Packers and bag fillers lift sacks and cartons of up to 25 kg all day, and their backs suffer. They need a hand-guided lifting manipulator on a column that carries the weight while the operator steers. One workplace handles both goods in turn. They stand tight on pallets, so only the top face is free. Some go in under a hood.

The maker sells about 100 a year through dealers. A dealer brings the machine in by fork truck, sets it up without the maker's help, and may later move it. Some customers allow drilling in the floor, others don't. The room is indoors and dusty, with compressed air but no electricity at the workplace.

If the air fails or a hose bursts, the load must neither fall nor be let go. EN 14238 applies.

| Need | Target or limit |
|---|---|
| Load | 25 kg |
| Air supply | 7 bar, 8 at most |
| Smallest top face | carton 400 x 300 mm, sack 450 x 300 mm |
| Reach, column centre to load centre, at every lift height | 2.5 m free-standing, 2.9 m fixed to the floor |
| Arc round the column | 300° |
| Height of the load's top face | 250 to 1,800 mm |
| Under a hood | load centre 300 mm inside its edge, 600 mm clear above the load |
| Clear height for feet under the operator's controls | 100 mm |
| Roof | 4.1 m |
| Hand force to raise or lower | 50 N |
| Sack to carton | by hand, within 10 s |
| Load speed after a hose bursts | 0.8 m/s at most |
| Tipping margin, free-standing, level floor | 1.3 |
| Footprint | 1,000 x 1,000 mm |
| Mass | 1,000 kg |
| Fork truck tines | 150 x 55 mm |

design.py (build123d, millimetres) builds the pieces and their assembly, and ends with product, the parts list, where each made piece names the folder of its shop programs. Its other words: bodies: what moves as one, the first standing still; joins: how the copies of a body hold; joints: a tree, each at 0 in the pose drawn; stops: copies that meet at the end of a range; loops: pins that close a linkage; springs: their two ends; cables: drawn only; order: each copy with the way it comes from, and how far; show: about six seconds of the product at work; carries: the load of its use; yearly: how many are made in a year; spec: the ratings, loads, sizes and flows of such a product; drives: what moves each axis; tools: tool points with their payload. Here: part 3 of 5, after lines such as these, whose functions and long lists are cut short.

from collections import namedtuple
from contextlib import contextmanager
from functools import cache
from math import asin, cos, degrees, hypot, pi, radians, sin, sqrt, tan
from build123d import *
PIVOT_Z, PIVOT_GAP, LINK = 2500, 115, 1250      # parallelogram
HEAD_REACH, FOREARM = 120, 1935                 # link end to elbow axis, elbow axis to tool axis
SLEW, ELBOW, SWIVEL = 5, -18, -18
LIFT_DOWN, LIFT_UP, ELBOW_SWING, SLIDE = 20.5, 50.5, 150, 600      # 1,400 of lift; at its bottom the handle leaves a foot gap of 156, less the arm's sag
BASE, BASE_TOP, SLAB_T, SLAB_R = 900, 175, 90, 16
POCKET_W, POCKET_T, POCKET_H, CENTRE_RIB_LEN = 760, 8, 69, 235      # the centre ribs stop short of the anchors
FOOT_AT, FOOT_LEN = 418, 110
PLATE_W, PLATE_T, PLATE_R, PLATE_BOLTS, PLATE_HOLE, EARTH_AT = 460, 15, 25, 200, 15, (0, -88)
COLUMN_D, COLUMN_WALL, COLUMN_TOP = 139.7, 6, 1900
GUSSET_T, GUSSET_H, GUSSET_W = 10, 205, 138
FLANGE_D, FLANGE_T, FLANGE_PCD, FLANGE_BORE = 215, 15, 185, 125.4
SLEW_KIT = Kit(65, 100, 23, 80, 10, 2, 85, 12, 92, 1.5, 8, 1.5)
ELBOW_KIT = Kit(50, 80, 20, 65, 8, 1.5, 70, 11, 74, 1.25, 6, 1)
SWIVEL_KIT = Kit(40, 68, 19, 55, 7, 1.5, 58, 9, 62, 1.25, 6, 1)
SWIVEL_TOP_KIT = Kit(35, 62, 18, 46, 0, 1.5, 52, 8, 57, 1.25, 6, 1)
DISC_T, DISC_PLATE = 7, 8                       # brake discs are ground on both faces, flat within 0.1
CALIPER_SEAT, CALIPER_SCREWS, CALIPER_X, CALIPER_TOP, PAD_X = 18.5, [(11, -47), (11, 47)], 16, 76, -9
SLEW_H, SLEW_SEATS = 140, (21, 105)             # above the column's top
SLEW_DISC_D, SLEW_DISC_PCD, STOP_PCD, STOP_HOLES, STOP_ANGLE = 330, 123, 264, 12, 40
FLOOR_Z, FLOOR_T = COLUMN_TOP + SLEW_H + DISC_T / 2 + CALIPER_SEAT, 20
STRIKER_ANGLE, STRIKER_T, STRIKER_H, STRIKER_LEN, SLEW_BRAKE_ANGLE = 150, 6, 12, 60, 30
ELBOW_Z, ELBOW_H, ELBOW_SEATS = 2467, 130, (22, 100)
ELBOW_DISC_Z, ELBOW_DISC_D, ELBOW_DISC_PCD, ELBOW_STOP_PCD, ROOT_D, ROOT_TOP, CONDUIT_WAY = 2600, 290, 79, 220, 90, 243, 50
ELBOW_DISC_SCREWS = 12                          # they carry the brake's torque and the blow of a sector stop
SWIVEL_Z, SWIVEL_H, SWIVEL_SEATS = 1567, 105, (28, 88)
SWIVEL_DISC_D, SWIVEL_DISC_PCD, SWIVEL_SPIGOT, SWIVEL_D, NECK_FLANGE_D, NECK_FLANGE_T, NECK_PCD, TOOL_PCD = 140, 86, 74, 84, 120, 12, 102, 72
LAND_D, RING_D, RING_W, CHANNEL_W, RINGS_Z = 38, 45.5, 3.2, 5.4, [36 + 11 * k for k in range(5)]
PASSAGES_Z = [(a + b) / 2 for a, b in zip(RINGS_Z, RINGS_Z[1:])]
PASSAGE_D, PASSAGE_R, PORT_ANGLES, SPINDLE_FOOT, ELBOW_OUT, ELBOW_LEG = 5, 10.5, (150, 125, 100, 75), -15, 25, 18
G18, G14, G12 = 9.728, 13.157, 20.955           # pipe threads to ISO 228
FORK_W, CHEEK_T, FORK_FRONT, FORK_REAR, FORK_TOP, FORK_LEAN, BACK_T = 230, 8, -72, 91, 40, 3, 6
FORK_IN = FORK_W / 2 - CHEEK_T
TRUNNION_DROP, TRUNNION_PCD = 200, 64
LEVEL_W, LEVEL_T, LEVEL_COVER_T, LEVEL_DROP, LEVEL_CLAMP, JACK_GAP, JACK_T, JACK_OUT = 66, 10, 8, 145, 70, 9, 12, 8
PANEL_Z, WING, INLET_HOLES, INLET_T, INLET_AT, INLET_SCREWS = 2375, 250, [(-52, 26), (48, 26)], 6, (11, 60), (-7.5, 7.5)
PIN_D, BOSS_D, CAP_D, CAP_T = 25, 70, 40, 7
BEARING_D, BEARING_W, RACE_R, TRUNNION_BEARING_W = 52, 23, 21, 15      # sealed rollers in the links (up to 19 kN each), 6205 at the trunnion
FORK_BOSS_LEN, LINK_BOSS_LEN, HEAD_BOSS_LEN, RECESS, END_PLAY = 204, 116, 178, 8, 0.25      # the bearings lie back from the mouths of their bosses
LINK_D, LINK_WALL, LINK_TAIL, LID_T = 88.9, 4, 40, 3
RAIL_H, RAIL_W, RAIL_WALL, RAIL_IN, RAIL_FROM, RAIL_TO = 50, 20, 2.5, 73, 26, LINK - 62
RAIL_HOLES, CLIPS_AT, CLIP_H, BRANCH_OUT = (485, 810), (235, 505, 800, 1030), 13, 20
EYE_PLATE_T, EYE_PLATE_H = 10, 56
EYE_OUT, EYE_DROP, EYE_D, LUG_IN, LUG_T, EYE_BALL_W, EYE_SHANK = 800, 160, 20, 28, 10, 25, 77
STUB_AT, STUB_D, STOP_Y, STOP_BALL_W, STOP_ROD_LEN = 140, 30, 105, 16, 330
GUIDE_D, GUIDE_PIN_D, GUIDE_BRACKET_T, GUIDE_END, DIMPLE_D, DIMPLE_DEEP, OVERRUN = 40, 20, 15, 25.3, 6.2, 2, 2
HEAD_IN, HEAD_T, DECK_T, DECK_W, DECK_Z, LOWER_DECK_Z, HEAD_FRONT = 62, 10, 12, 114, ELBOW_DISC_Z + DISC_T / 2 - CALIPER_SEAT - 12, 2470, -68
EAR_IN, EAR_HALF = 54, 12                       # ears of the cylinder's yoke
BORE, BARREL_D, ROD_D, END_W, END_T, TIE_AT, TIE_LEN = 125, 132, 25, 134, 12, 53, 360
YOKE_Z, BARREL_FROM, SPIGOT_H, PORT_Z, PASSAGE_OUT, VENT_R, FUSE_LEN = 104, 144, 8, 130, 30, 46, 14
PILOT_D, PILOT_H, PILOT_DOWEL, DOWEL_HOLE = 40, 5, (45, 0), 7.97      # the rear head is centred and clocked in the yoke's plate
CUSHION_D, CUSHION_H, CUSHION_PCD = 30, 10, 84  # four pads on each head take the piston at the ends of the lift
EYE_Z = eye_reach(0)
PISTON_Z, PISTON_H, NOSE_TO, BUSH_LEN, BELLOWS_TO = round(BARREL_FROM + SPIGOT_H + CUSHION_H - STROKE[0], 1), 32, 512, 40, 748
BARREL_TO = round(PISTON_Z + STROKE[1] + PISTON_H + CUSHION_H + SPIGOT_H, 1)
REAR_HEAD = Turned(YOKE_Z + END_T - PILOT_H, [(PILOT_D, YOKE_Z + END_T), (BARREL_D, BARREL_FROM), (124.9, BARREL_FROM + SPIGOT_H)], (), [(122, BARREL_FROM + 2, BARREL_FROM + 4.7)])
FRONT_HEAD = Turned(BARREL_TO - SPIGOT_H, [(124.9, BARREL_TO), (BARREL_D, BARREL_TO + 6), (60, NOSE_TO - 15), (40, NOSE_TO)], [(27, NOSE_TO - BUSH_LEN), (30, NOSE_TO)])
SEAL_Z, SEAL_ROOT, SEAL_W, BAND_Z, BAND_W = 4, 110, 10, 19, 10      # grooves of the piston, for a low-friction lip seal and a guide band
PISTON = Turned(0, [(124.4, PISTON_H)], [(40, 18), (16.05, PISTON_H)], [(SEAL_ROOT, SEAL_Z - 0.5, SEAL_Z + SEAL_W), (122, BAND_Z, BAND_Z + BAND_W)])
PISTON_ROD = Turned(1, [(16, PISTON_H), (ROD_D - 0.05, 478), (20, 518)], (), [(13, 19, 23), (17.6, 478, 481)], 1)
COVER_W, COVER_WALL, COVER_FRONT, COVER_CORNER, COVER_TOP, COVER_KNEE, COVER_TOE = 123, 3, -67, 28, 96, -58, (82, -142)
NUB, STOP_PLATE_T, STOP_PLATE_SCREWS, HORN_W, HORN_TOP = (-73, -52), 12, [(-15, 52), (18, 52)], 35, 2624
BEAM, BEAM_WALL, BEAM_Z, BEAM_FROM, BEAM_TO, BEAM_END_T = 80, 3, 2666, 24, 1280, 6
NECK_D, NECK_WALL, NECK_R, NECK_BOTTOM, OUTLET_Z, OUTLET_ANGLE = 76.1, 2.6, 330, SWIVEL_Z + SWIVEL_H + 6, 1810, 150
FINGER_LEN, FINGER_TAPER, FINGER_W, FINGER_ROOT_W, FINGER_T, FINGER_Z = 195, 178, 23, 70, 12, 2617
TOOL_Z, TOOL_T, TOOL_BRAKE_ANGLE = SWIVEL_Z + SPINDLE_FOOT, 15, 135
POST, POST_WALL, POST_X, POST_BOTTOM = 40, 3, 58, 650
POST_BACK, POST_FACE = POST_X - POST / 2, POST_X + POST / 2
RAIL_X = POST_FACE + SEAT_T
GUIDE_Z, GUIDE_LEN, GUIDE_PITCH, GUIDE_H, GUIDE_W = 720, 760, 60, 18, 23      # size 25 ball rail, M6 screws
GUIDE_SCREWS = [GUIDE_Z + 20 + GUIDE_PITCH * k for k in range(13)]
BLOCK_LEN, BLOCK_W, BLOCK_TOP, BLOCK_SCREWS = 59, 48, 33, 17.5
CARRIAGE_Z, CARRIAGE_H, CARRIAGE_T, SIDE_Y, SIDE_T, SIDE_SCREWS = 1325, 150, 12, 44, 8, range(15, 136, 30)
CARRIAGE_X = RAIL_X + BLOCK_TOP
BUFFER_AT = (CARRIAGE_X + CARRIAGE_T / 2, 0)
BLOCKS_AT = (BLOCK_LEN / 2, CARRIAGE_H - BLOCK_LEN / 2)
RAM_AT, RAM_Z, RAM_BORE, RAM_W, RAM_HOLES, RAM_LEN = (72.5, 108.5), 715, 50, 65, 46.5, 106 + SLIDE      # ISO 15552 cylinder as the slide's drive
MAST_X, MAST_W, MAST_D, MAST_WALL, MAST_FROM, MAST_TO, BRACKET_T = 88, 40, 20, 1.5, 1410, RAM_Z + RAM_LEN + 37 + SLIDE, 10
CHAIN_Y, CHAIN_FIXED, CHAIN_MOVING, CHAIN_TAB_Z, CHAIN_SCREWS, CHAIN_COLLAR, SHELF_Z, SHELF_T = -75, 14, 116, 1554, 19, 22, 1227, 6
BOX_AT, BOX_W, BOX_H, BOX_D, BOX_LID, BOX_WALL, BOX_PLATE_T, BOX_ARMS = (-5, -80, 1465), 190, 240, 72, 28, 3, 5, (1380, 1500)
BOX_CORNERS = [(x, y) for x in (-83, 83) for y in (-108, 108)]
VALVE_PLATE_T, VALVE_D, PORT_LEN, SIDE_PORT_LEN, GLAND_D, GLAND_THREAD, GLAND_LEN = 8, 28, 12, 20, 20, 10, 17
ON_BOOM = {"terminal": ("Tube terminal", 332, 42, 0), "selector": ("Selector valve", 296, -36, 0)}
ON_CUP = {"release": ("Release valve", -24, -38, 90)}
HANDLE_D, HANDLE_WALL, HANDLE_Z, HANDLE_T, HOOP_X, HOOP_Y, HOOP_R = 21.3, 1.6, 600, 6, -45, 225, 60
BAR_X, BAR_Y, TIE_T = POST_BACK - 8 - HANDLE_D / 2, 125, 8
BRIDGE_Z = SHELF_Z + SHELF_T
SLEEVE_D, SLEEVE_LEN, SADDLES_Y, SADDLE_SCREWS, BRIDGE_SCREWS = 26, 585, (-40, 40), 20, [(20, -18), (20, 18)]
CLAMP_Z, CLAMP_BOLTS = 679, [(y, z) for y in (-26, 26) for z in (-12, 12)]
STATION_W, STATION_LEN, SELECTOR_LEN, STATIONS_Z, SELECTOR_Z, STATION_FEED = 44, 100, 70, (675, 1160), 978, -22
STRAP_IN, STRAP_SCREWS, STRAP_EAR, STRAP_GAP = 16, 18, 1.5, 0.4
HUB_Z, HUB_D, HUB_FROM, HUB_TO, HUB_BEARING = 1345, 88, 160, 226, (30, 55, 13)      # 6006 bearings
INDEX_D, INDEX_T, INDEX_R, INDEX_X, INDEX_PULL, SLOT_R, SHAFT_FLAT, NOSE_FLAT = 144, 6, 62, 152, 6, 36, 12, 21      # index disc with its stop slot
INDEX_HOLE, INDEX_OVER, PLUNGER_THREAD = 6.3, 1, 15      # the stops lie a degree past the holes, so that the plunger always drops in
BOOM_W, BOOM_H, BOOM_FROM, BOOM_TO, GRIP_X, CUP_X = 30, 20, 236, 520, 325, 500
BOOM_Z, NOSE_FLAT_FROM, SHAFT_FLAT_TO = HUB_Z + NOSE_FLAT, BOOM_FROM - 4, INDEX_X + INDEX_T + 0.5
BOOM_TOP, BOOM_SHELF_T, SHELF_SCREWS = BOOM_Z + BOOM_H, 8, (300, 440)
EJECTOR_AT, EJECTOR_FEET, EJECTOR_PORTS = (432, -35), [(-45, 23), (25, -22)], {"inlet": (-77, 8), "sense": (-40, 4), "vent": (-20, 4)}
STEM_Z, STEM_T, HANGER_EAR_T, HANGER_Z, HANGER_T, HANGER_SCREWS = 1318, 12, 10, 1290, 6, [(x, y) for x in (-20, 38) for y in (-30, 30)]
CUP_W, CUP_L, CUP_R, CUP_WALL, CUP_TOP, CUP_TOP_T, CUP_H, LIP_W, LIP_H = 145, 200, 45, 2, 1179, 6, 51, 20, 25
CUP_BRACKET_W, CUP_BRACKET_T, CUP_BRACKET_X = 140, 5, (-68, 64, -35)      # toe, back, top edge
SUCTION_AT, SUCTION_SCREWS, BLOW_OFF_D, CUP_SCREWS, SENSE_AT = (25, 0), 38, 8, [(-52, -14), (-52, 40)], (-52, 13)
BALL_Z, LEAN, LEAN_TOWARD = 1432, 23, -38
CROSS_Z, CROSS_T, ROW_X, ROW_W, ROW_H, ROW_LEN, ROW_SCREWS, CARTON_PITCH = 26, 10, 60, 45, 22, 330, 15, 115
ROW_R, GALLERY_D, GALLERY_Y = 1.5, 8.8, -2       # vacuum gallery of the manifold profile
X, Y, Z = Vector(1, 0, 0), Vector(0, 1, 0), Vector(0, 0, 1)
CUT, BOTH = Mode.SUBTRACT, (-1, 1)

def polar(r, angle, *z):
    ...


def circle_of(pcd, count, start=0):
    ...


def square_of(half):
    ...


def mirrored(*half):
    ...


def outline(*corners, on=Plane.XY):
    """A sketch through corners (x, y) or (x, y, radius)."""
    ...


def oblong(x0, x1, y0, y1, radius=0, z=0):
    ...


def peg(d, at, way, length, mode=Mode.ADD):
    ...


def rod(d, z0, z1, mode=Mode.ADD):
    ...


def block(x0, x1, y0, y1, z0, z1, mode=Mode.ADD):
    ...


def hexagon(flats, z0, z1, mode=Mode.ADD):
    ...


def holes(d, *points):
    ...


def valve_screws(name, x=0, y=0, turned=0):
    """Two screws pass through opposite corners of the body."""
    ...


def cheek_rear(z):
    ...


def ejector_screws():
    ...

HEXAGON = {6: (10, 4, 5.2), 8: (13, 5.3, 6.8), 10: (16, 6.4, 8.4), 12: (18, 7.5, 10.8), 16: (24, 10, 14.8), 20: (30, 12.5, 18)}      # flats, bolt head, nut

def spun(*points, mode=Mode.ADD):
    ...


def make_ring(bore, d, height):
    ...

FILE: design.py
@cache
def make_box_lid():
    with BuildPart() as piece:
        extrude(oblong(-BOX_W / 2, BOX_W / 2, -BOX_H / 2, BOX_H / 2, 10), BOX_LID)
        fillet(piece.edges().group_by(Axis.Z)[-1], 4)
        extrude(oblong(BOX_WALL - BOX_W / 2, BOX_W / 2 - BOX_WALL, BOX_WALL - BOX_H / 2, BOX_H / 2 - BOX_WALL, 7), BOX_LID - BOX_WALL, mode=CUT)
        for x, y in BOX_CORNERS:
            u, v = x / abs(x), y / abs(y)
            block(*sorted((x - 13 * u, x + 8.5 * u)), *sorted((y - 13 * v, y + 8.5 * v)), 0, BOX_LID - 1)
            extrude(oblong(*sorted((x - 10 * u, x + 30 * u)), *sorted((y - 10 * v, y + 30 * v)), 7, BOX_LID / 2), BOX_LID, mode=CUT)
        holes(5.5, *BOX_CORNERS)
    return piece.part


@cache
def make_guide_rail():
    with BuildPart() as piece:
        half = GUIDE_W / 2
        extrude(outline(*mirrored((0, half), (5, half), (8, half - 3), (11, half - 3), (13, half), (GUIDE_H - 2, half), (GUIDE_H, half - 2)), on=Plane.XY.offset(GUIDE_Z)), GUIDE_LEN)
        for z in GUIDE_SCREWS:
            peg(7, (0, 0, z), X, GUIDE_H, CUT)
            peg(11, (9, 0, z), X, GUIDE_H, CUT)
    return piece.part


@cache
def make_guide_block():
    half = GUIDE_W / 2 + 0.05
    with BuildPart() as piece:
        block(7, BLOCK_TOP, -BLOCK_W / 2, BLOCK_W / 2, -BLOCK_LEN / 2, BLOCK_LEN / 2)
        extrude(outline(*mirrored((5.1, half), (8.1, half - 3), (10.9, half - 3), (12.9, half), (GUIDE_H + 0.05, half))), BLOCK_LEN, both=True, mode=CUT)
        for s in (-1, 1):
            peg(6, (BLOCK_TOP, s * BLOCK_SCREWS, 0), -X, 9, CUT)
    return piece.part


@cache
def make_slide_cylinder():
    half = RAM_W / 2
    with BuildPart() as piece:
        extrude(oblong(-half, half, -half, half, 6), RAM_LEN)
        with Locations((0, 0, RAM_LEN / 2)), PolarLocations(half, 4), Locations((0, -9), (0, 9)):
            Box(5, 6, RAM_LEN - 60, mode=CUT)      # sensor grooves
        rod(40, RAM_LEN, RAM_LEN + 29)
        rod(RAM_BORE, 38, 38 + 30 + SLIDE, CUT)
        rod(20.1, 100, RAM_LEN + 29, CUT)
        for x, y in square_of(RAM_HOLES / 2):
            peg(8, (x, y, 0), Z, 16, CUT)
        for z in (16, RAM_LEN - 16):
            peg(G14, (0, half, z), -Y, 11, CUT)
    return piece.part


@cache
def make_slide_rod():
    with BuildPart() as piece:
        rod(RAM_BORE - 0.1, 38 + SLIDE, 38 + 30 + SLIDE)
        rod(20, 38 + SLIDE, MAST_TO - RAM_Z)
        rod(16, MAST_TO - RAM_Z, MAST_TO - RAM_Z + 32)
    return piece.part


@cache
def make_check_valve():
    with BuildPart() as piece:
        rod(G14, -9, 0)
        hexagon(17, 0, 5)
        rod(17, 5, 30)
        peg(13, (0, 0, 16), X, 22)
        peg(9, (0, 0, 16), Y, 16)      # branch to the other valve's pilot
        rod(9, 30, 36)
    return piece.part


@cache
def make_buffer(d, height):
    with BuildPart() as piece:
        spun((0, -8), (3, -8), (3, 0), (d / 2, 0), (d / 2, height, 2), (0, height))
    return piece.part


@cache
def make_post_plug():
    inner = POST / 2 - POST_WALL
    with BuildPart() as piece:
        extrude(oblong(-POST / 2, POST / 2, -POST / 2, POST / 2, 8, -5), 5)
        extrude(oblong(-inner, inner, -inner, inner, POST_WALL), 12)
    return piece.part


@cache
def make_chain_end():
    with BuildPart() as piece:
        extrude(oblong(-16, 16, -25, 25, 3, -30), 30)
        rod(CHAIN_COLLAR, 0, SHELF_T + 1)
        holes(CHAIN_COLLAR - 4, (0, 0))
        for s in (-1, 1):
            peg(5, (0, s * CHAIN_SCREWS, 0), -Z, 12, CUT)
    return piece.part


@cache
def make_tube_insert():
    return make_ring(8, HANDLE_D - 2 * HANDLE_WALL + 0.08, 18)

@cache
def make_pipe_saddle():
    r = HANDLE_D / 2
    with BuildPart() as piece:
        block(-SADDLE_SCREWS - 7, SADDLE_SCREWS + 7, -10, 10, 0, 3)
        block(-r - 3, r + 3, -10, 10, 0, r)
        peg(HANDLE_D + 6, (0, -10, r), Y, 20)
        peg(HANDLE_D, (0, -10, r), Y, 20, CUT)
        block(-r, r, -10, 10, -5, r, CUT)
        block(-30, 30, -10, 10, -5, 0, CUT)
        holes(5.5, (-SADDLE_SCREWS, 0), (SADDLE_SCREWS, 0))
    return piece.part


def strap_screws(length):
    return [(s * STRAP_SCREWS, k * (length / 2 - STRAP_IN)) for s in (-1, 1) for k in (-1, 1)]


@cache
def make_station_base(length):
    """About the bar that carries it; the buttons face -x."""
    with BuildPart() as piece:
        block(-28, -2, -STATION_W / 2, STATION_W / 2, -length / 2, length / 2)
        peg(19, (STATION_FEED, 0, -length / 2 - 14), Z, length + 28)
        block(-54, -28, -STATION_W / 2, STATION_W / 2, -length / 2, length / 2, CUT)
        holes(HANDLE_D, (0, 0))
        for y, z in strap_screws(length):
            peg(3, (-2, y, z), -X, 8, CUT)
    return piece.part


@cache
def make_station_cover(length):
    with BuildPart() as piece:
        block(-54, -28, -STATION_W / 2, STATION_W / 2, -length / 2, length / 2)
        fillet(piece.edges().filter_by(Axis.X), 3)
        block(-51, -28, 3 - STATION_W / 2, STATION_W / 2 - 3, 3 - length / 2, length / 2 - 3, CUT)
    return piece.part


@cache
def make_push_button():
    with BuildPart() as piece:
        spun((0, 0), (14, 0), (14, 5), (11, 6), (11, 9, 2), (0, 9))
    return piece.part


@cache
def make_selector_knob():
    with BuildPart() as piece:
        rod(28, 0, 7)
        extrude(oblong(-20, 14, -4, 4, 3, 7), 16)
    return piece.part


@cache
def make_station_strap():
    r = HANDLE_D / 2
    with BuildPart() as piece:
        rod(HANDLE_D + 6, -4, 4)
        block(STRAP_GAP - 2, 0, -r - 3, r + 3, -4, 4)
        rod(HANDLE_D, -4, 4, CUT)
        block(-20, 0, -r, r, -4, 4, CUT)
        block(-20, STRAP_GAP - 2, -20, 20, -4, 4, CUT)
        for s in (-1, 1):
            block(STRAP_GAP - 2, STRAP_EAR, *sorted((s * r, s * STATION_W / 2)), -4, 4)
            peg(3.4, (-2, s * STRAP_SCREWS, 0), X, 5, CUT)
    return piece.part


@cache
def make_plunger_body():
    with BuildPart() as piece:
        rod(12, -PLUNGER_THREAD, 0)
        hexagon(14, 0, 6)
        rod(12, 6, 26)
        holes(6.05, (0, 0))
        rod(9.05, -6, -6 + 4 + INDEX_PULL, CUT)
    return piece.part


@cache
def make_plunger_pin():
    with BuildPart() as piece:
        tip = -PLUNGER_THREAD - INDEX_PULL
        spun((0, tip), (2.5, tip), (3, tip + 1), (3, -6), (4.5, -6), (4.5, -2), (3, -2), (3, 26), (6, 26), (6, 32), (10.5, 36), (10.5, 44, 3), (0, 44))
    return piece.part


@cache
def make_turning_grip():
    with BuildPart() as piece:
        spun((0, -14), (4, -14), (4, 0), (11, 0), (11, 100, 3), (0, 100))
    return piece.part


@cache
def make_carton_ejector():
    with BuildPart() as piece:
        peg(34, (-68, 0, 20), X, 122)
        peg(22, (-86, 0, 20), X, 150)
        for x, tube in EJECTOR_PORTS.values():
            peg(tube + 6, (x, 0, 20), Z, 24)
        for x, y in EJECTOR_FEET:
            block(x - 7, x + 7, *sorted((-y / 2, y * 1.2)), 0, 4)
            block(x - 7, x + 7, -10, 10, 0, 10)
            holes(4.5, (x, y))
    return piece.part


@cache
def make_sack_ejector():
    with BuildPart() as piece:
        extrude(oblong(-22, 26, -58, 58, 3), 78)
        for z in (22, 56):
            peg(30, (2, -58, z), -Y, 6)
        peg(14, (-22, -20, 60), -X, 14)
        rod(24, 0, 20, CUT)
        for s in (-1, 1):
            peg(6, (0, s * SUCTION_SCREWS, 0), Z, 14, CUT)
    return piece.part


@cache
def make_sack_screen():
    """Dished, so that all of its mesh passes air."""
    with BuildPart() as piece:
        extrude(oblong(-24, 24, -48, 48, 10), 1)
        extrude(oblong(-22, 22, -29, 29, 4), 12)
        extrude(oblong(-21, 21, -28, 28, 3), 11, mode=CUT)
        holes(6.6, (0, -SUCTION_SCREWS), (0, SUCTION_SCREWS))
        with GridLocations(5, 5, 8, 10):
            Hole(1.75)
    return piece.part


@cache
def make_ball_socket():
    foot = BOOM_TOP - BALL_Z
    with BuildPart() as piece:
        rod(12, foot - 16, foot)
        hexagon(22, foot, foot + 12)
        spun((0, foot), (10, foot), (10, -18), (14, -12), (14, 3), (10, 6.85), (0, 6.85))
        Sphere(10.03, mode=CUT)
    return piece.part


@cache
def make_ball_stud():
    with BuildPart() as piece:
        Sphere(10)
        rod(8, 0, CROSS_Z)
        hexagon(17, CROSS_Z - 5, CROSS_Z)
        rod(10, CROSS_Z, CROSS_Z + CROSS_T + 14)
    return piece.part


@cache
def make_carton_cup():
    with BuildPart() as piece:
        spun((4, -7), (G14 / 2, -7), (G14 / 2, 0), (13, 0), (13, 7), (22, 9), (35, 20, 2), (24, 29, 2), (35, 38), (35, 43), (28, 43), (20.5, 29, 2), (30, 20, 1), (20, 12), (4, 11))
    return piece.part


# ================================================================ where each copy goes, in the order of assembly
# Screws and studs in tapped holes, and plain nuts that have no second nut, are set with thread locker; pipe threads with sealant.
def on(point, way=Z, x=None):
    return Plane(point, x_dir=x, z_dir=way).location


def side(y, x=0, z=0):
    """For a plate that stands along x; its thickness runs from y toward -y."""
    return on((x, y, z), -Y, X)


def across(x, y=0, z=0):
    """For a plate that stands along y; its thickness runs from x toward +x."""
    return on((x, y, z), X, Y)


def point(frame, *p):
    return [round(v, 4) for v in (frame * Pos(*p)).position]


def heading(frame, way):
    return [round(v, 6) for v in (frame * Pos(way)).position - frame.position]


ELBOW_X, LOWER_Z, TRUNNION_Z = -LINK - HEAD_REACH, PIVOT_Z - PIVOT_GAP, PIVOT_Z - TRUNNION_DROP
WORLD = Location()
ARM = Rot(0, 0, SLEW)
HEAD = ARM * Pos(ELBOW_X, 0, 0)
FORE = HEAD * Rot(0, 0, ELBOW)
NECK = FORE * Pos(FOREARM, 0, 0)
TOOL = NECK * Rot(0, 0, SWIVEL)
CYLINDER = ARM * on((0, 0, TRUNNION_Z), (-EYE_OUT, 0, TRUNNION_DROP - EYE_DROP), (TRUNNION_DROP - EYE_DROP, 0, EYE_OUT))
BACK = on((cheek_rear(PANEL_Z - PIVOT_Z) + BACK_T / cos(radians(FORK_LEAN)), 0, PANEL_Z), (cos(radians(FORK_LEAN)), 0, sin(radians(FORK_LEAN))), Y)
PANEL, BOX, HUB_AXIS, CUP = ARM * BACK, TOOL * on(BOX_AT, -Y, X), across(0, 0, HUB_Z), TOOL * Pos(CUP_X, 0, 0)
CARTON = CUP * Pos(0, 0, BALL_Z) * Rot(0, 0, LEAN_TOWARD) * Rot(0, LEAN, 0) * Rot(0, 0, -LEAN_TOWARD)
BRAKES = {"slew": ARM * Rot(0, 0, SLEW_BRAKE_ANGLE) * Pos(SLEW_DISC_D / 2, 0, FLOOR_Z - CALIPER_SEAT),
          "elbow": HEAD * Rot(0, 0, 90) * on((ELBOW_DISC_D / 2, 0, ELBOW_DISC_Z + DISC_T / 2), -Z, X),
          "swivel": TOOL * Rot(0, 0, TOOL_BRAKE_ANGLE) * on((SWIVEL_DISC_D / 2, 0, SWIVEL_Z + DISC_T / 2), -Z, X)}

places, bodies, joins, order = {}, {"base": []}, [], []
benches = [(order, WORLD, "base")]


@contextmanager
def bench(frame, body, name=None):
    """Work in this frame, on this body; with a name, it is built aside as a group."""
    steps = [] if name else benches[-1][0]
    benches.append((steps, frame, body))
    yield
    benches.pop()
    if name:
        order.append({"group": name, "steps": steps})


def step(copies, way, travel, path=()):
    steps = benches[-1][0]
    steps.append({"put": copies, **({"path": path} if path else {"from": way, "travel": travel})} if steps else {"put": copies})


def together(parts, way=None, travel=60, path=()):
    """Copies (name, place, body) that go in as one, from the first one's own +z unless a way or a path is given."""
    _, frame, body = benches[-1]
    copies = []
    for name, at, carrier in parts:
        places.setdefault(name, []).append(frame * at)
        copies.append(f"{name}-{len(places[name])}")
        bodies.setdefault(carrier or body, []).append(copies[-1])
    step(copies, heading(frame, way) if way else heading(frame * parts[0][1], Z), travel, [heading(frame, move) for move in path])
    return copies


def put(name, at, way=None, travel=60, body=None, path=(), **joined):
    """One copy for each place; joined names the copies that it is welded, pressed, glued or clamped to."""
    copies = [together([(name, place, body)], way, travel, path)[0] for place in (at if isinstance(at, list) else [at])]
    for kind, others in joined.items():
        joins.extend([copy, other, kind] for copy in copies for other in (others if isinstance(others, list) else [others]))
    return copies if isinstance(at, list) else copies[0]


def mount(group, way, travel):
    step(["@" + group], heading(benches[-1][1], way), travel)


def bearing(name, at, outer_body, inner_body, housing):
    outer, inner = together([(f"{name} outer", at, outer_body), (f"{name} inner", at, inner_body)])
    joins.append([outer, housing, "press"])
    return inner


def pivot(boss, length, x, z, outer_body, inner_body, spacer_name):
    for s in BOTH:
        bearing("Pivot bearing", on((x, s * (length / 2 - RECESS - BEARING_W), z), s * Y), outer_body, inner_body, boss)
        put(spacer_name, on((x, s * (length / 2 - RECESS), z), s * Y), body=inner_body)


def capped(x, z, half, body):
    for s in BOTH:
        put("Pin cap", on((x, s * half, z), s * Y), travel=20, body=body)
        put("Cap screw", on((x, s * (half + CAP_T), z), s * Y), travel=27, body=body)


def locked(name, kit, z, way, fixed, turning, housing, spindle, which=""):
    """The second bearing of a spindle, with its tab washer and locknut."""
    outer, inner = together([(f"{name}{which} bearing outer", on((0, 0, z), way, X), fixed), (f"{name}{which} bearing inner", on((0, 0, z), way, X), turning)], travel=50)
    joins.extend([[outer, housing, "press"], [inner, spindle, "press"]])
    put(f"{name} tab washer", on((0, 0, z + way.Z * kit.width), way, X), travel=30, body=turning)
    put(f"{name} locknut", on((0, 0, z + way.Z * (kit.width + kit.washer_t)), way, X), travel=30, body=turning)


def brake(name, body, ear_t, screw):
    with bench(BRAKES[name], body):
        together([("Caliper", WORLD, f"{name} caliper"), ("Caliper pad", WORLD, f"{name} pad"), *[("Caliper pin", Pos(x, y, CALIPER_SEAT), None) for x, y in CALIPER_SCREWS]], X, 60)
        put(screw, [Pos(x, y, CALIPER_SEAT + ear_t) for x, y in CALIPER_SCREWS], travel=30)


def valves(table, z, travel=140):
    for name, x, y, turned in table.values():
        put(name, Pos(x, y, z) * Rot(0, 0, turned), travel=travel)
        put("Valve screw", [Pos(*at, z + VALVE_D) for at in valve_screws(name, x, y, turned)], travel=travel)


def gland(x, y, z, wall, name="Gland"):
    out = Y if y > 0 else -Y
    at = on((x, y, z), out, Z.cross(out) if name == "Gland" else Z)
    put("Gland nut", on((x, y, z), out, X) * on((0, 0, -wall), -Z, X), path=[out * -30, Z * 150])
    put(name, at, travel=20)


# ---------------------------------------------------------------- base and column
with bench(WORLD, "base", "base"):
    slab = put("Slab", Pos(0, 0, BASE_TOP - SLAB_T))
    rib_z = BASE_TOP - SLAB_T - POCKET_H
    ribs = put("Pocket rib", [across(k * (POCKET_W - POCKET_T - 4) / 2 - POCKET_T / 2, 0, rib_z) for k in BOTH], -Z, weld=slab)
    ribs += put("Centre rib", [across(-POCKET_T / 2, y, rib_z) for y in (-BASE / 2, BASE / 2 - CENTRE_RIB_LEN)], -Z, weld=slab)
    put("Pocket floor", Pos(0, 0, rib_z - POCKET_T), -Z, weld=ribs)
    put("Foot nut", [on((x, y, BASE_TOP - SLAB_T), -Z) for x, y in square_of(FOOT_AT)], travel=100)
    put("Levelling foot", [on((x, y, HEXAGON[20][1]), -Z) for x, y in square_of(FOOT_AT)], travel=120)
mount("base", Z, 100)

with bench(WORLD, "base", "column"):
    plate = put("Foot plate", Pos(0, 0, BASE_TOP))
    column = put("Column", Pos(0, 0, BASE_TOP + PLATE_T), weld=plate)
    put("Gusset", [Rot(0, 0, 45 + 90 * k) * side(GUSSET_T / 2, COLUMN_D / 2, BASE_TOP + PLATE_T) for k in range(4)], weld=[plate, column])
    put("Column flange", Pos(0, 0, COLUMN_TOP - FLANGE_T), weld=column)
mount("column", Z, 100)
put("Foot plate washer", [Pos(x, y, BASE_TOP + PLATE_T) for x, y in square_of(PLATE_BOLTS)])
put("Foot plate bolt", [Pos(x, y, BASE_TOP + PLATE_T + 2.5) for x, y in square_of(PLATE_BOLTS)])
put("Earth bolt", Pos(*EARTH_AT, BASE_TOP + PLATE_T))

# ---------------------------------------------------------------- A1: fork and slew unit
with bench(ARM, "fork", "fork"):
    floor = put("Fork floor", Pos(0, 0, FLOOR_Z))
    slew_spindle = put("Slew spindle", Pos(0, 0, COLUMN_TOP), -Z, weld=floor)
    put("Striker", Rot(0, 0, STRIKER_ANGLE) * side(STRIKER_T / 2, STOP_PCD / 2, FLOOR_Z), -Z, weld=floor)
    cheeks, trunnion_bosses = [], []
    for s in BOTH:
        cheeks.append(cheek := put("Fork cheek", side(s * (FORK_IN + CHEEK_T / 2) + CHEEK_T / 2, 0, PIVOT_Z), s * Y, weld=floor))
        trunnion_bosses.append(put("Trunnion boss", on((0, s * FORK_W / 2, TRUNNION_Z), s * Y, X), weld=cheek))
        put("Fork rib", on((FORK_FRONT + (s > 0) * CHEEK_T, s * FORK_IN, PIVOT_Z), -s * X, -s * Y), -X, weld=[cheek, floor])
        put("Jack lug", [on((k * (LEVEL_W / 2 + JACK_GAP + JACK_T / 2) - JACK_T / 2, s * FORK_W / 2, LOWER_Z), X, -s * Z) for k in BOTH], s * Y, weld=cheek)
    fork_back = put("Fork back", BACK * Pos(0, 0, -BACK_T), weld=[*cheeks, floor])
    put("Guide bracket", side(-FORK_W / 2, -STUB_AT, TRUNNION_Z), weld=cheeks[0])

with bench(Pos(0, 0, COLUMN_TOP), "base", "shoulder"):
    housing = put("Slew housing", WORLD)
    put("Slew flange", WORLD, -Z, weld=housing)
    joins.append([bearing("Slew bearing", Pos(0, 0, SLEW_SEATS[1]), "base", "fork", housing), slew_spindle, "press"])
    put("Slew seal", Pos(0, 0, SLEW_H - SLEW_KIT.seal_w), press=housing)
    put("Slew disc", Pos(0, 0, SLEW_H))
    put("Slew disc screw", [Pos(x, y, SLEW_H + DISC_T) for x, y in circle_of(SLEW_DISC_PCD, 6)])
    stop_holes = [on((x, y, SLEW_H), -Z) for x, y in circle_of(STOP_PCD, STOP_HOLES, STOP_ANGLE)]
    put("Slew stop", Pos(*polar(STOP_PCD / 2, STOP_ANGLE), SLEW_H + DISC_T), travel=30)
    put("Slew stop nut", [stop_holes[k] for k in (0, 6, 8)], travel=30)
    put("Slew stop", [stop_holes[k] * Pos(0, 0, HEXAGON[10][2]) for k in (6, 8)], travel=30)      # two spares for a sector, parked head down
    mount("fork", Z, 220)
    with bench(ARM * Pos(0, 0, COLUMN_TOP), "fork"):
        locked("Slew", SLEW_KIT, SLEW_SEATS[0], -Z, "base", "fork", housing, slew_spindle)
    brake("slew", "fork", FLOOR_T, "Slew brake screw")
mount("shoulder", Z, 100)
put("Flange bolt", [Pos(x, y, COLUMN_TOP + FLANGE_T) for x, y in circle_of(FLANGE_PCD, 4)], travel=50)
put("Flange nut", [on((x, y, COLUMN_TOP - FLANGE_T), -Z, Y if abs(x) > 1 else X) for x, y in circle_of(FLANGE_PCD, 4)])

# ---------------------------------------------------------------- A2: balance cylinder
with bench(CYLINDER * Pos(0, 0, PISTON_Z), "rod", "piston"):
    put("Piston rod", WORLD)
    put("Rod seal", Pos(0, 0, sum(PISTON_ROD.grooves[0][1:]) / 2), -Z, 30)
    put("Piston", WORLD, -Z)
    put("Piston nut", on((0, 0, PISTON.bore[0][1]), -Z))
    put("Piston seal", Pos(0, 0, SEAL_Z), -Z)
    put("Guide band", Pos(0, 0, BAND_Z))

with bench(CYLINDER, "barrel", "rear head"):
    rear_head = put("Rear head", WORLD)
    put("Head dowel", Pos(*PILOT_DOWEL, YOKE_Z + END_T - 6), -Z, press=rear_head)
    put("Cushion", [Pos(x, y, BARREL_FROM + SPIGOT_H) for x, y in circle_of(CUSHION_PCD, 4, 45)])
    put("Flow fuse", on((2 * FUSE_LEN - BARREL_D / 2, 0, PORT_Z), -X))

with bench(CYLINDER, "barrel", "front head"):
    front_head = put("Front head", WORLD)
    put("Rod bush", Pos(0, 0, NOSE_TO - BUSH_LEN), press=front_head)
    put("Cushion", [on((x, y, FRONT_HEAD.start), -Z) for x, y in circle_of(CUSHION_PCD, 4, 45)])

with bench(CYLINDER, "barrel", "cylinder"):
    yoke = put("Yoke plate", Pos(0, 0, YOKE_Z))
    put("Yoke ear", [on((0, s * (EAR_IN + EAR_HALF / 2) - EAR_HALF / 2, 0), Y, Z) for s in BOTH], -Z, weld=yoke)
    mount("rear head", Z, 60)
    put("Head seal", Pos(0, 0, sum(REAR_HEAD.grooves[0][1:]) / 2))
    put("Barrel", Pos(0, 0, BARREL_FROM))
    mount("piston", Z, 220)
    mount("front head", Z, 350)
    put("Front plate", Pos(0, 0, BARREL_TO + 6), travel=330)
    put("Tie rod", [Pos(x, y, YOKE_Z + 1 + TIE_LEN) for x, y in square_of(TIE_AT)], travel=380)
    put("Tie nut", [Pos(x, y, BARREL_TO + 6 + END_T) for x, y in square_of(TIE_AT)])
    put("Vent silencer", Pos(-VENT_R, 0, BARREL_TO + 6))
    put("Blocking valve", on((-BARREL_D / 2, 0, PORT_Z), -X, Z))
    put("Rod locknut", Pos(0, 0, EYE_Z - EYE_SHANK - 10), body="rod")
    put("Bellows", Pos(0, 0, NOSE_TO - 13), travel=270, body="rod")
    together([("Rod eye", Pos(0, 0, EYE_Z), "rod"), ("Rod eye ball", Pos(0, 0, EYE_Z), "upper link")])

with bench(ARM, "fork"):
    put("Stop guide", on((-STUB_AT, -STOP_Y, TRUNNION_Z), -Y, Z), Y, body="guide")
    put("Wide washer", on((-STUB_AT, -STOP_Y - GUIDE_END, TRUNNION_Z), -Y), body="guide")
    put("Guide screw", on((-STUB_AT, -STOP_Y - GUIDE_END - 2, TRUNNION_Z), -Y), body="guide")
    mount("cylinder", -X, 200)
    for s, boss in zip(BOTH, trunnion_bosses):
        put("Trunnion spacer", on((0, s * (EAR_IN + EAR_HALF), TRUNNION_Z), s * Y), body="barrel")
        bearing("Trunnion bearing", on((0, s * (FORK_W / 2 - TRUNNION_BEARING_W), TRUNNION_Z), s * Y), "fork", "barrel", boss)
    put("Trunnion", on((0, 0, TRUNNION_Z), -Y), travel=240, body="barrel")
    for s in BOTH:
        put("Bearing keeper", [on((x, s * FORK_W / 2, TRUNNION_Z + z), s * Y) for x, z in circle_of(TRUNNION_PCD, 4, 45)])
        put("Keeper screw", [on((x, s * (FORK_W / 2 + 1.6), TRUNNION_Z + z), s * Y) for x, z in circle_of(TRUNNION_PCD, 4, 45)])
        put("Trunnion washer", on((0, s * FORK_W / 2, TRUNNION_Z), s * Y), body="barrel")
        put("Trunnion screw", on((0, s * (FORK_W / 2 + 2.5), TRUNNION_Z), s * Y), body="barrel")
with bench(CYLINDER, "barrel"):
    put("Yoke set screw", [on((PIN_D / 2 + 10, s * (EAR_IN + EAR_HALF / 2), 0), X) for s in BOTH], travel=30)

# ---------------------------------------------------------------- A2: parallelogram
with bench(ARM, "lower link", "lower link"):
    boss = put("Fork boss", on((0, 0, LOWER_Z), Y))
    rails = []
    for s in BOTH:
        rails.append(rail := put("Link rail", on((0, s * (RAIL_IN + RAIL_W / 2), LOWER_Z), -X, Z), weld=boss))
        put("Eye plate", side(s * (RAIL_IN + RAIL_W + EYE_PLATE_T / 2) + EYE_PLATE_T / 2, -LINK, LOWER_Z), s * Y, weld=rail)
    pivot(boss, FORK_BOSS_LEN, 0, LOWER_Z, "lower link", "fork", "Fork spacer")
    for x in CLIPS_AT:
        put("Conduit clip" if x < CLIPS_AT[-1] else "Conduit branch", Pos(-x, -RAIL_IN - RAIL_W / 2, LOWER_Z + RAIL_H / 2), snap=rails[0])

with bench(ARM, "upper link", "upper link"):
    tube = put("Link tube", on((0, 0, PIVOT_Z), -X, Z))
    inner_boss = put("Fork boss", on((0, 0, PIVOT_Z), Y), travel=160, weld=tube)
    outer_boss = put("Link boss", on((-LINK, 0, PIVOT_Z), Y), travel=120, weld=tube)
    put("Tube lid", [on((LINK_TAIL, 0, PIVOT_Z), X), on((-LINK - LINK_TAIL, 0, PIVOT_Z), -X)], weld=tube)
    put("Link lug", [side(s * (LUG_IN + LUG_T / 2) + LUG_T / 2, -EYE_OUT, PIVOT_Z - EYE_DROP) for s in BOTH], -Z, weld=tube)
    put("Stop stub", on((-STUB_AT, 0, PIVOT_Z), -Y), travel=100, weld=tube)
    pivot(inner_boss, FORK_BOSS_LEN, 0, PIVOT_Z, "upper link", "fork", "Fork spacer")
    pivot(outer_boss, LINK_BOSS_LEN, -LINK, PIVOT_Z, "upper link", "head", "Head spacer")

with bench(ARM, "head", "head"):
    elbow_housing = put("Elbow housing", Pos(ELBOW_X, 0, ELBOW_Z))
    decks = [put("Upper deck", Pos(ELBOW_X, 0, DECK_Z), weld=elbow_housing), put("Lower deck", Pos(ELBOW_X, 0, LOWER_DECK_Z), -Z, weld=elbow_housing)]
    put("Striker", Pos(ELBOW_X + ELBOW_STOP_PCD / 2, 0, DECK_Z + DECK_T) * on((0, -STRIKER_T / 2, 0), Y, X), Z, weld=decks[0])      # meets the elbow's sector stops
    head_cheeks = [put("Head cheek", side(s * (HEAD_IN + HEAD_T / 2) + HEAD_T / 2, -LINK, PIVOT_Z), s * Y, weld=decks) for s in BOTH]
    boss = put("Head boss", on((-LINK, 0, LOWER_Z), Y), travel=200, weld=head_cheeks)
    pivot(boss, HEAD_BOSS_LEN, -LINK, LOWER_Z, "head", "lower link", "Head spacer")
    elbow_cone = bearing("Elbow bearing", Pos(ELBOW_X, 0, ELBOW_Z + ELBOW_SEATS[1]), "head", "forearm", elbow_housing)
    put("Elbow seal", Pos(ELBOW_X, 0, ELBOW_Z + ELBOW_H - ELBOW_KIT.seal_w), press=elbow_housing)
    for s in BOTH:
        put("Stop plate", side(s * (HEAD_IN + HEAD_T + STOP_PLATE_T / 2) + STOP_PLATE_T / 2, -LINK, PIVOT_Z), s * Y)
        put("Stop plate screw", [on((x - LINK, s * (HEAD_IN + HEAD_T + STOP_PLATE_T), PIVOT_Z + z), s * Y) for x, z in STOP_PLATE_SCREWS])

with bench(ARM, "fork"):
    mount("lower link", Z, 220)
    mount("upper link", Z, 260)
    put("Eye spacer", [on((-EYE_OUT, s * EYE_BALL_W / 2, PIVOT_Z - EYE_DROP), s * Y) for s in BOTH], -Z, body="upper link")
    put("Eye pin", on((-EYE_OUT, 0, PIVOT_Z - EYE_DROP), -Y), travel=90, body="upper link")
    capped(-EYE_OUT, PIVOT_Z - EYE_DROP, LUG_IN + LUG_T, "upper link")
    put("Fork pin", [on((0, 0, z), -Y) for z in (PIVOT_Z, LOWER_Z)], travel=260)
    for s in BOTH:
        put("Levelling plate", side(s * (FORK_W + LEVEL_T) / 2 + LEVEL_T / 2, 0, PIVOT_Z), s * Y)
        put("Levelling cover", on((0, s * (FORK_W / 2 + LEVEL_T), PIVOT_Z), s * Y, -s * X))
        face = s * (FORK_W / 2 + LEVEL_T + LEVEL_COVER_T)
        put("Fork pin screw", [on((0, face, z), s * Y) for z in (PIVOT_Z, LOWER_Z)])
        put("Jack screw", [on((k * (LEVEL_W / 2 + 25), s * (FORK_W / 2 + JACK_OUT), LOWER_Z), k * X, Z) for k in BOTH], travel=30)
        put("Wide washer", on((0, face, PIVOT_Z - LEVEL_CLAMP), s * Y))
        put("Levelling clamp", on((0, face + 2 * s, PIVOT_Z - LEVEL_CLAMP), s * Y))
    mount("head", -X, 160)
    put("Head pin", on((-LINK, 0, PIVOT_Z), -Y), travel=160, body="head")
    capped(-LINK, PIVOT_Z, HEAD_IN + HEAD_T, "head")
    put("Rail pin", on((-LINK, 0, LOWER_Z), -Y, -Z), travel=220, body="lower link")
    put("Rail set screw", [on((-LINK, s * (RAIL_IN + RAIL_W + EYE_PLATE_T / 2), LOWER_Z - PIN_D / 2 + DIMPLE_DEEP - 16), -Z) for s in BOTH], body="lower link")


def stop_reach(angle):
    """From the stop rod's eye to its guide, with the arm raised by this angle."""
    return hypot(STUB_AT * (1 - cos(radians(angle))), TRUNNION_DROP + STUB_AT * sin(radians(angle)))


# The pair of nuts at the rod's foot backs up the cylinder's upper cushions; screwed higher, it limits the rise under a low roof.
# The pair under the eye is the lower limit: it is screwed down on site until the loaded tool keeps a foot gap of 120 at its greatest reach.
with bench(ARM * Pos(-STUB_AT, -STOP_Y, PIVOT_Z), "stop rod", "stop rod"):
    put("Stop rod", Pos(0, 0, -33))
    put("Stop nut", [Pos(0, 0, -50 - k * HEXAGON[12][2]) for k in (3, 2, 1)])
    together([("Stop eye", WORLD, None), ("Stop eye ball", WORLD, "upper link")])
with bench(ARM * Pos(-STUB_AT, -STOP_Y, PIVOT_Z), "stop rod"):
    mount("stop rod", Z, 400)
    put("Stop eye washer", on((0, STOP_BALL_W / 2, 0), Y), Z, body="upper link")
    put("Stop eye screw", on((0, -STOP_BALL_W / 2, 0), -Y), body="upper link")
    put("Stop nut", [on((0, 0, -GUIDE_D / 2 - stop_reach(LIFT_UP) - OVERRUN - k * HEXAGON[12][2]), -Z, X) for k in (0, 1)])

# ---------------------------------------------------------------- A3: forearm
with bench(FORE, "forearm", "forearm"):
    root = put("Elbow spindle", Pos(0, 0, ELBOW_Z))
    put("Finger", Pos(0, 0, FINGER_Z), -X, weld=root)
    beam = put("Beam", on((0, 0, BEAM_Z), X, Z), weld=root)
    put("Tube lid", Pos(0, 0, ELBOW_Z + ROOT_TOP), weld=root)
    beam_end = put("Beam end", across(BEAM_TO, 0, BEAM_Z), weld=beam)
    neck = put("Gooseneck", Pos(FOREARM, 0, BEAM_Z), X, weld=beam_end)
    put("Neck flange", Pos(FOREARM, 0, SWIVEL_Z + SWIVEL_H), -Z, weld=neck)
    put("Elbow disc", Pos(0, 0, ELBOW_DISC_Z), -Z, 180)
    put("Elbow disc screw", [on((x, y, ELBOW_DISC_Z), -Z) for x, y in circle_of(ELBOW_DISC_PCD, ELBOW_DISC_SCREWS)])
    # Two spares for a sector, parked on their nuts
    spares = [Pos(*polar(ELBOW_STOP_PCD / 2, s * 45), ELBOW_DISC_Z + DISC_T) for s in BOTH]
    put("Elbow stop nut", spares, travel=30)
    put("Elbow stop", [at * Pos(0, 0, HEXAGON[10][2]) for at in spares], travel=30)
    put("Grommet", Pos(FOREARM, 0, 0) * on(polar(NECK_D / 2, OUTLET_ANGLE, OUTLET_Z), polar(1, OUTLET_ANGLE, 0)), press=neck)
mount("forearm", Z, 200)
joins.append([elbow_cone, root, "press"])
with bench(FORE * Pos(0, 0, ELBOW_Z), "forearm"):
    locked("Elbow", ELBOW_KIT, ELBOW_SEATS[0], -Z, "head", "forearm", elbow_housing, root)
with bench(HEAD, "head"):
    put("Elbow cover", Pos(0, 0, PIVOT_Z), -X, 180)
    put("Cover screw", [on((COVER_FRONT, 0, z + DECK_T / 2), -X) for z in (DECK_Z, LOWER_DECK_Z)])
    put("Cover peg screw", [on((HEAD_REACH + NUB[0] - 4, s * (HEAD_IN + HEAD_T), PIVOT_Z + NUB[1]), s * Y) for s in BOTH])
brake("elbow", "head", DECK_T, "Brake screw")

# ---------------------------------------------------------------- A4: tool swivel
with bench(TOOL * Pos(0, 0, SWIVEL_Z), "tool", "swivel spindle"):
    spindle = put("Swivel spindle", WORLD)
    # The seal goes on its collar first, since it can't pass the cone. A sleeve then presses the cone on, with the spindle's flange on the anvil
    seal = put("Swivel seal", on((0, 0, SWIVEL_KIT.seal_w), -Z), Z, 140, "forearm")
    put("Swivel bearing inner", on((0, 0, SWIVEL_SEATS[0]), -Z), Z, 140, press=spindle)
    put("Tube fitting", [on(polar(PASSAGE_R, 45 + 90 * k, SPINDLE_FOOT), -Z) for k in range(4)])

with bench(NECK * Pos(0, 0, SWIVEL_Z), "forearm", "swivel"):
    housing = put("Swivel housing", WORLD)
    put("Swivel disc", WORLD, -Z)
    put("Swivel disc screw", [on((x, y, 0), -Z) for x, y in circle_of(SWIVEL_DISC_PCD, 6)])
    put("Rotary seal", [Pos(0, 0, z + 0.1 - RING_W / 2) for z in RINGS_Z], travel=100)
    put("Swivel bearing outer", on((0, 0, SWIVEL_SEATS[0]), -Z), press=housing)
    mount("swivel spindle", -Z, 140)      # a split ring, laid on the flange and drawn out sideways afterwards, pushes the seal home
    joins.append([seal, housing, "press"])
    with bench(TOOL * Pos(0, 0, SWIVEL_Z), "tool"):
        locked("Swivel", SWIVEL_TOP_KIT, SWIVEL_SEATS[1], Z, "forearm", "tool", housing, spindle, " top")
with bench(NECK * Pos(0, 0, SWIVEL_Z), "forearm"):
    mount("swivel", -Z, 60)
    put("Neck screw", [Pos(x, y, SWIVEL_H + NECK_FLANGE_T) for x, y in circle_of(NECK_PCD, 6, 48)], travel=45)
    put("Neck nut", [on((x, y, SWIVEL_H - NECK_FLANGE_T), -Z, (-y, x, 0)) for x, y in circle_of(NECK_PCD, 6, 48)], travel=20)
    put("Elbow fitting", [on(polar(SWIVEL_D / 2, angle, z), polar(1, angle, 0), Z) for z, angle in zip(PASSAGES_Z, PORT_ANGLES)])

# ---------------------------------------------------------------- A6: gripper
with bench(CUP, "gripper", "sack cup"):
    top = put("Cup top", Pos(0, 0, CUP_TOP - CUP_TOP_T))
    wall_z = CUP_TOP - CUP_TOP_T - CUP_H
    walls = put("Cup wall", [Pos(0, 0, wall_z) * Rot(0, 0, 180 * k) for k in (0, 1)], -Z, weld=top)      # welded airtight
    joins.append([*walls, "weld"])
    rim = put("Cup rim", Pos(0, 0, wall_z - CUP_WALL), -Z, weld=walls)
    put("Cup lip", Pos(0, 0, wall_z - CUP_WALL - LIP_H), -Z, glue=rim)
    put("Cup bracket", Pos(0, 0, CUP_TOP))      # it, the ejector and the release valve are bedded on flange sealant
    deck = CUP_TOP + CUP_BRACKET_T
    put("Cup screw", [Pos(x, y, deck) for x, y in CUP_SCREWS])
    put("Tube fitting", Pos(*SENSE_AT, CUP_TOP))      # the grip is sensed in the cup itself, ahead of the screen
    name, x, y, turned = ON_CUP["release"]
    put(name, Pos(x, y, deck) * Rot(0, 0, turned), -Y, 80)
    put("Release valve screw", [Pos(*at, deck + VALVE_D) for at in valve_screws(name, x, y, turned)], travel=45)
    with bench(CUP, "gripper", "hanger"):
        plate = put("Hanger plate", Pos(0, 0, HANGER_Z))
        put("Hanger ear", side(-STEM_T / 2, 0, STEM_Z), Z, weld=plate)
    mount("hanger", Z, 60)
    put("Hanger screw", [Pos(x, y, HANGER_Z + HANGER_T) for x, y in HANGER_SCREWS])
    put("Hanger nut", [on((x, y, HANGER_Z - CUP_BRACKET_T), -Z) for x, y in HANGER_SCREWS], travel=20)
    put("Sack ejector", Pos(*SUCTION_AT, deck), Y, 150)
    put("Sack screen", on((*SUCTION_AT, CUP_TOP - CUP_TOP_T), -Z, X), travel=100)
    put("Screen screw", [on((SUCTION_AT[0], s * SUCTION_SCREWS, CUP_TOP - CUP_TOP_T - 1), -Z) for s in BOTH], travel=110)

with bench(CARTON, "carton frame", "carton frame"):
    put("Cross bar", Pos(0, 0, CROSS_Z))
    for r in BOTH:
        row = on((r * ROW_X, 0, CROSS_Z + CROSS_T + ROW_H / 2), -Y, X)
        put("Manifold", row, Z)
        put("Manifold screw", [on((r * ROW_X + s * ROW_SCREWS, 0, CROSS_Z), -Z) for s in BOTH])
        put("Carton cup", [Pos(r * ROW_X, k * CARTON_PITCH, CROSS_Z + CROSS_T + ROW_H) for k in (-1, 0, 1)])
        put("Manifold plug", row * Pos(0, GALLERY_Y, ROW_LEN / 2))
        put("Tube fitting", row * on((0, GALLERY_Y, -ROW_LEN / 2), -Z))
    together([("Ball stud", WORLD, None), ("Ball socket", CARTON.inverse() * CUP * Pos(0, 0, BALL_Z), "gripper")], -Z)
    put("Ball nut", Pos(0, 0, CROSS_Z + CROSS_T))

with bench(TOOL, "gripper", "boom"):
    shaft = put("Gripper shaft", HUB_AXIS)
    boom = put("Boom", Pos(0, 0, BOOM_Z), weld=shaft)
    put("Cup stem", side(STEM_T / 2, CUP_X, STEM_Z), -Z, weld=boom)
    put("Turning grip", on((GRIP_X, 0, BOOM_Z), -Z))
    put("Boom shelf", Pos(0, 0, BOOM_TOP))
    shelf_z = BOOM_TOP + BOOM_SHELF_T
    put("Shelf screw", [Pos(x, 0, shelf_z) for x in SHELF_SCREWS])
    valves(ON_BOOM, shelf_z, 60)
    put("Carton ejector", Pos(*EJECTOR_AT, shelf_z))
    put("Ejector screw", [Pos(x, y, shelf_z + 4) for x, y in ejector_screws()])

with bench(TOOL, "carriage", "carriage"):
    plate = put("Side plate", side(SIDE_Y + SIDE_T, 0, CARRIAGE_Z))
    hub = put("Hub", HUB_AXIS, -Y, weld=plate)
    lug = put("Plunger lug", HUB_AXIS * Pos(0, 0, HUB_FROM + 2), -Y, weld=hub)
    mast = put("Mast", Pos(MAST_X, SIDE_Y + SIDE_T + MAST_D / 2, 0), Y, weld=plate)
    put("Mast lug", Pos(0, 0, MAST_TO), weld=mast)
    inner_seat = HUB_AXIS * Pos(0, 0, HUB_FROM + HUB_BEARING[2])
    joins.append([bearing("Hub bearing", inner_seat * on((0, 0, 0), -Z), "carriage", "gripper", hub), shaft, "press"])
    put("Hub spacer", inner_seat, body="gripper")
    joins.append([bearing("Hub bearing", HUB_AXIS * Pos(0, 0, HUB_TO - HUB_BEARING[2]), "carriage", "gripper", hub), shaft, "press"])
    put("Hub shim", HUB_AXIS * Pos(0, 0, INDEX_X + INDEX_T), -Z, 80, body="gripper")
    put("Index disc", HUB_AXIS * Pos(0, 0, INDEX_X), -Z, 140, body="gripper")
    mount("boom", X, 100)
    put("Pin cap", HUB_AXIS * on((0, 0, INDEX_X), -Z), body="gripper")
    put("Cap screw", HUB_AXIS * on((0, 0, INDEX_X - CAP_T), -Z), body="gripper")
    put("Stop dowel", HUB_AXIS * Pos(0, SLOT_R, INDEX_X), -X, press=hub)
    together([(name, HUB_AXIS * on((-INDEX_R, 0, HUB_FROM + 2 + JACK_T), Z, Y), body) for name, body in (("Plunger body", None), ("Plunger pin", "plunger"))])
    mount("sack cup", -Z, 60)
    put("Hanger bolt", on((CUP_X, -STEM_T / 2 - HANGER_EAR_T, STEM_Z), -Y, X), body="gripper")
    put("Hanger bolt nut", on((CUP_X, STEM_T / 2, STEM_Z), Y, X), body="gripper")
    mount("carton frame", Z, 80)

# ---------------------------------------------------------------- handle
with bench(TOOL * Pos(HOOP_X, 0, HANDLE_Z), "tool", "hoop"):
    hoop = put("Hoop", WORLD)
    put("Grip sleeve", [Pos(0, s * HOOP_Y, 2) for s in BOTH], -Z, SLEEVE_LEN + 10, glue=hoop)
    put("Tube insert", [Pos(0, s * HOOP_Y, 0) for s in BOTH], -Z, press=hoop)


def station(kind, length, y, z, bar, controls):
    together([(f"{kind} base", Pos(BAR_X, y, z), None), (f"{kind} cover", Pos(BAR_X, y, z), None),
              *[(name, on((BAR_X - 54, y, z + up), -X, Z), None) for name, up in controls]], -X)
    put("Station strap", [Pos(BAR_X, y, z + s * (length / 2 - STRAP_IN)) for s in BOTH], X, 30, clamp=bar)
    put("Strap screw", [on((BAR_X + STRAP_EAR, y + v, z + w), X) for v, w in strap_screws(length)], travel=12)


with bench(TOOL, "tool", "handle"):
    sole = put("Handle sole", Pos(0, 0, HANDLE_Z - HANDLE_T))
    bars = put("Handle bar", [Pos(BAR_X, s * BAR_Y, HANDLE_Z) for s in BOTH], weld=sole)
    put("Handle tie", across(POST_BACK - TIE_T, 0, CLAMP_Z), weld=bars)
    put("Handle bridge", Pos(0, 0, BRIDGE_Z), weld=bars)
    for s, bar in zip(BOTH, bars):
        for z in STATIONS_Z:
            station("Button station", STATION_LEN, s * BAR_Y, z, bar, [("Push button", -20), ("Push button" if s < 0 else "Slide knob", 20)])
    station("Selector station", SELECTOR_LEN, -BAR_Y, SELECTOR_Z, bars[0], [("Selector knob", 0)])
    mount("hoop", Z, 700)
    put("Hoop screw", [on((HOOP_X, s * HOOP_Y, HANDLE_Z - HANDLE_T), -Z) for s in BOTH])
    put("Pipe saddle", [Pos(HOOP_X, y, BRIDGE_Z + HANDLE_T) for y in SADDLES_Y])
    put("Saddle screw", [Pos(HOOP_X + s * SADDLE_SCREWS, y, BRIDGE_Z + HANDLE_T + 3) for s in BOTH for y in SADDLES_Y])


# ---------------------------------------------------------------- A5: post and slide
def chain_end(x, z):
    put("Chain end", Pos(x, CHAIN_Y, z), -Z)
    put("Chain screw", [Pos(x, CHAIN_Y + s * CHAIN_SCREWS, z + SHELF_T) for s in BOTH], travel=30)


with bench(TOOL, "carriage", "carriage plate"):
    plate = put("Carriage plate", across(CARRIAGE_X, 0, CARRIAGE_Z))
    put("Chain tab", Pos(CHAIN_MOVING, 0, CHAIN_TAB_Z), weld=plate)
    chain_end(CHAIN_MOVING, CHAIN_TAB_Z)

with bench(TOOL, "tool", "tool"):
    post = put("Post", Pos(POST_X, 0, 0))
    put("Tool plate", Pos(0, 0, TOOL_Z - TOOL_T), weld=post)
    put("Ram foot", Pos(0, 0, RAM_Z - BRACKET_T), X + Y, weld=post)
    put("Handle shelf", Pos(0, 0, SHELF_Z), -X, weld=post)
    arms = put("Box arm", [Pos(POST_X, 0, z) for z in BOX_ARMS], -Y, weld=post)
    box_plate = put("Box plate", on(BOX_AT, -Y, X) * Pos(0, 0, -BOX_PLATE_T), weld=arms)
    put("Rail seat", Pos(POST_FACE, 0, 0), X, weld=post)
    put("Guide rail", Pos(RAIL_X, 0, 0), X)
    put("Rail screw", [on((RAIL_X + 9, 0, z), X) for z in GUIDE_SCREWS])
    put("Post plug", Pos(POST_X, 0, POST_BOTTOM), -Z, press=post)
    put("Buffer", Pos(*BUFFER_AT, RAM_Z))
    put("Guide block", [Pos(RAIL_X, 0, CARRIAGE_Z + z) for z in BLOCKS_AT], travel=260, body="carriage")
    mount("carriage plate", X, 60)
    put("Block screw", [on((CARRIAGE_X + CARRIAGE_T, s * BLOCK_SCREWS, CARRIAGE_Z + z), X) for s in BOTH for z in BLOCKS_AT], body="carriage")
    together([("Slide cylinder", Pos(*RAM_AT, RAM_Z), None), ("Slide rod", Pos(*RAM_AT, RAM_Z), "carriage")], Y, 100)
    put("Ram screw", [on((RAM_AT[0] + x, RAM_AT[1] + y, RAM_Z - BRACKET_T), -Z) for x, y in square_of(RAM_HOLES / 2)])
    put("Check valve", [on((RAM_AT[0], RAM_AT[1] + RAM_W / 2, RAM_Z + z), Y, Z) for z in (16, RAM_LEN - 16)])
    chain_end(CHAIN_FIXED, SHELF_Z)
    mount("carriage", Z, 300)
    put("Side screw", [on((CARRIAGE_X + CARRIAGE_T / 2, SIDE_Y + SIDE_T, CARRIAGE_Z + z), Y) for z in SIDE_SCREWS], body="carriage")
    put("Mast nut", [Pos(*RAM_AT, MAST_TO + BRACKET_T + 8 * k) for k in (0, 1)], body="carriage")
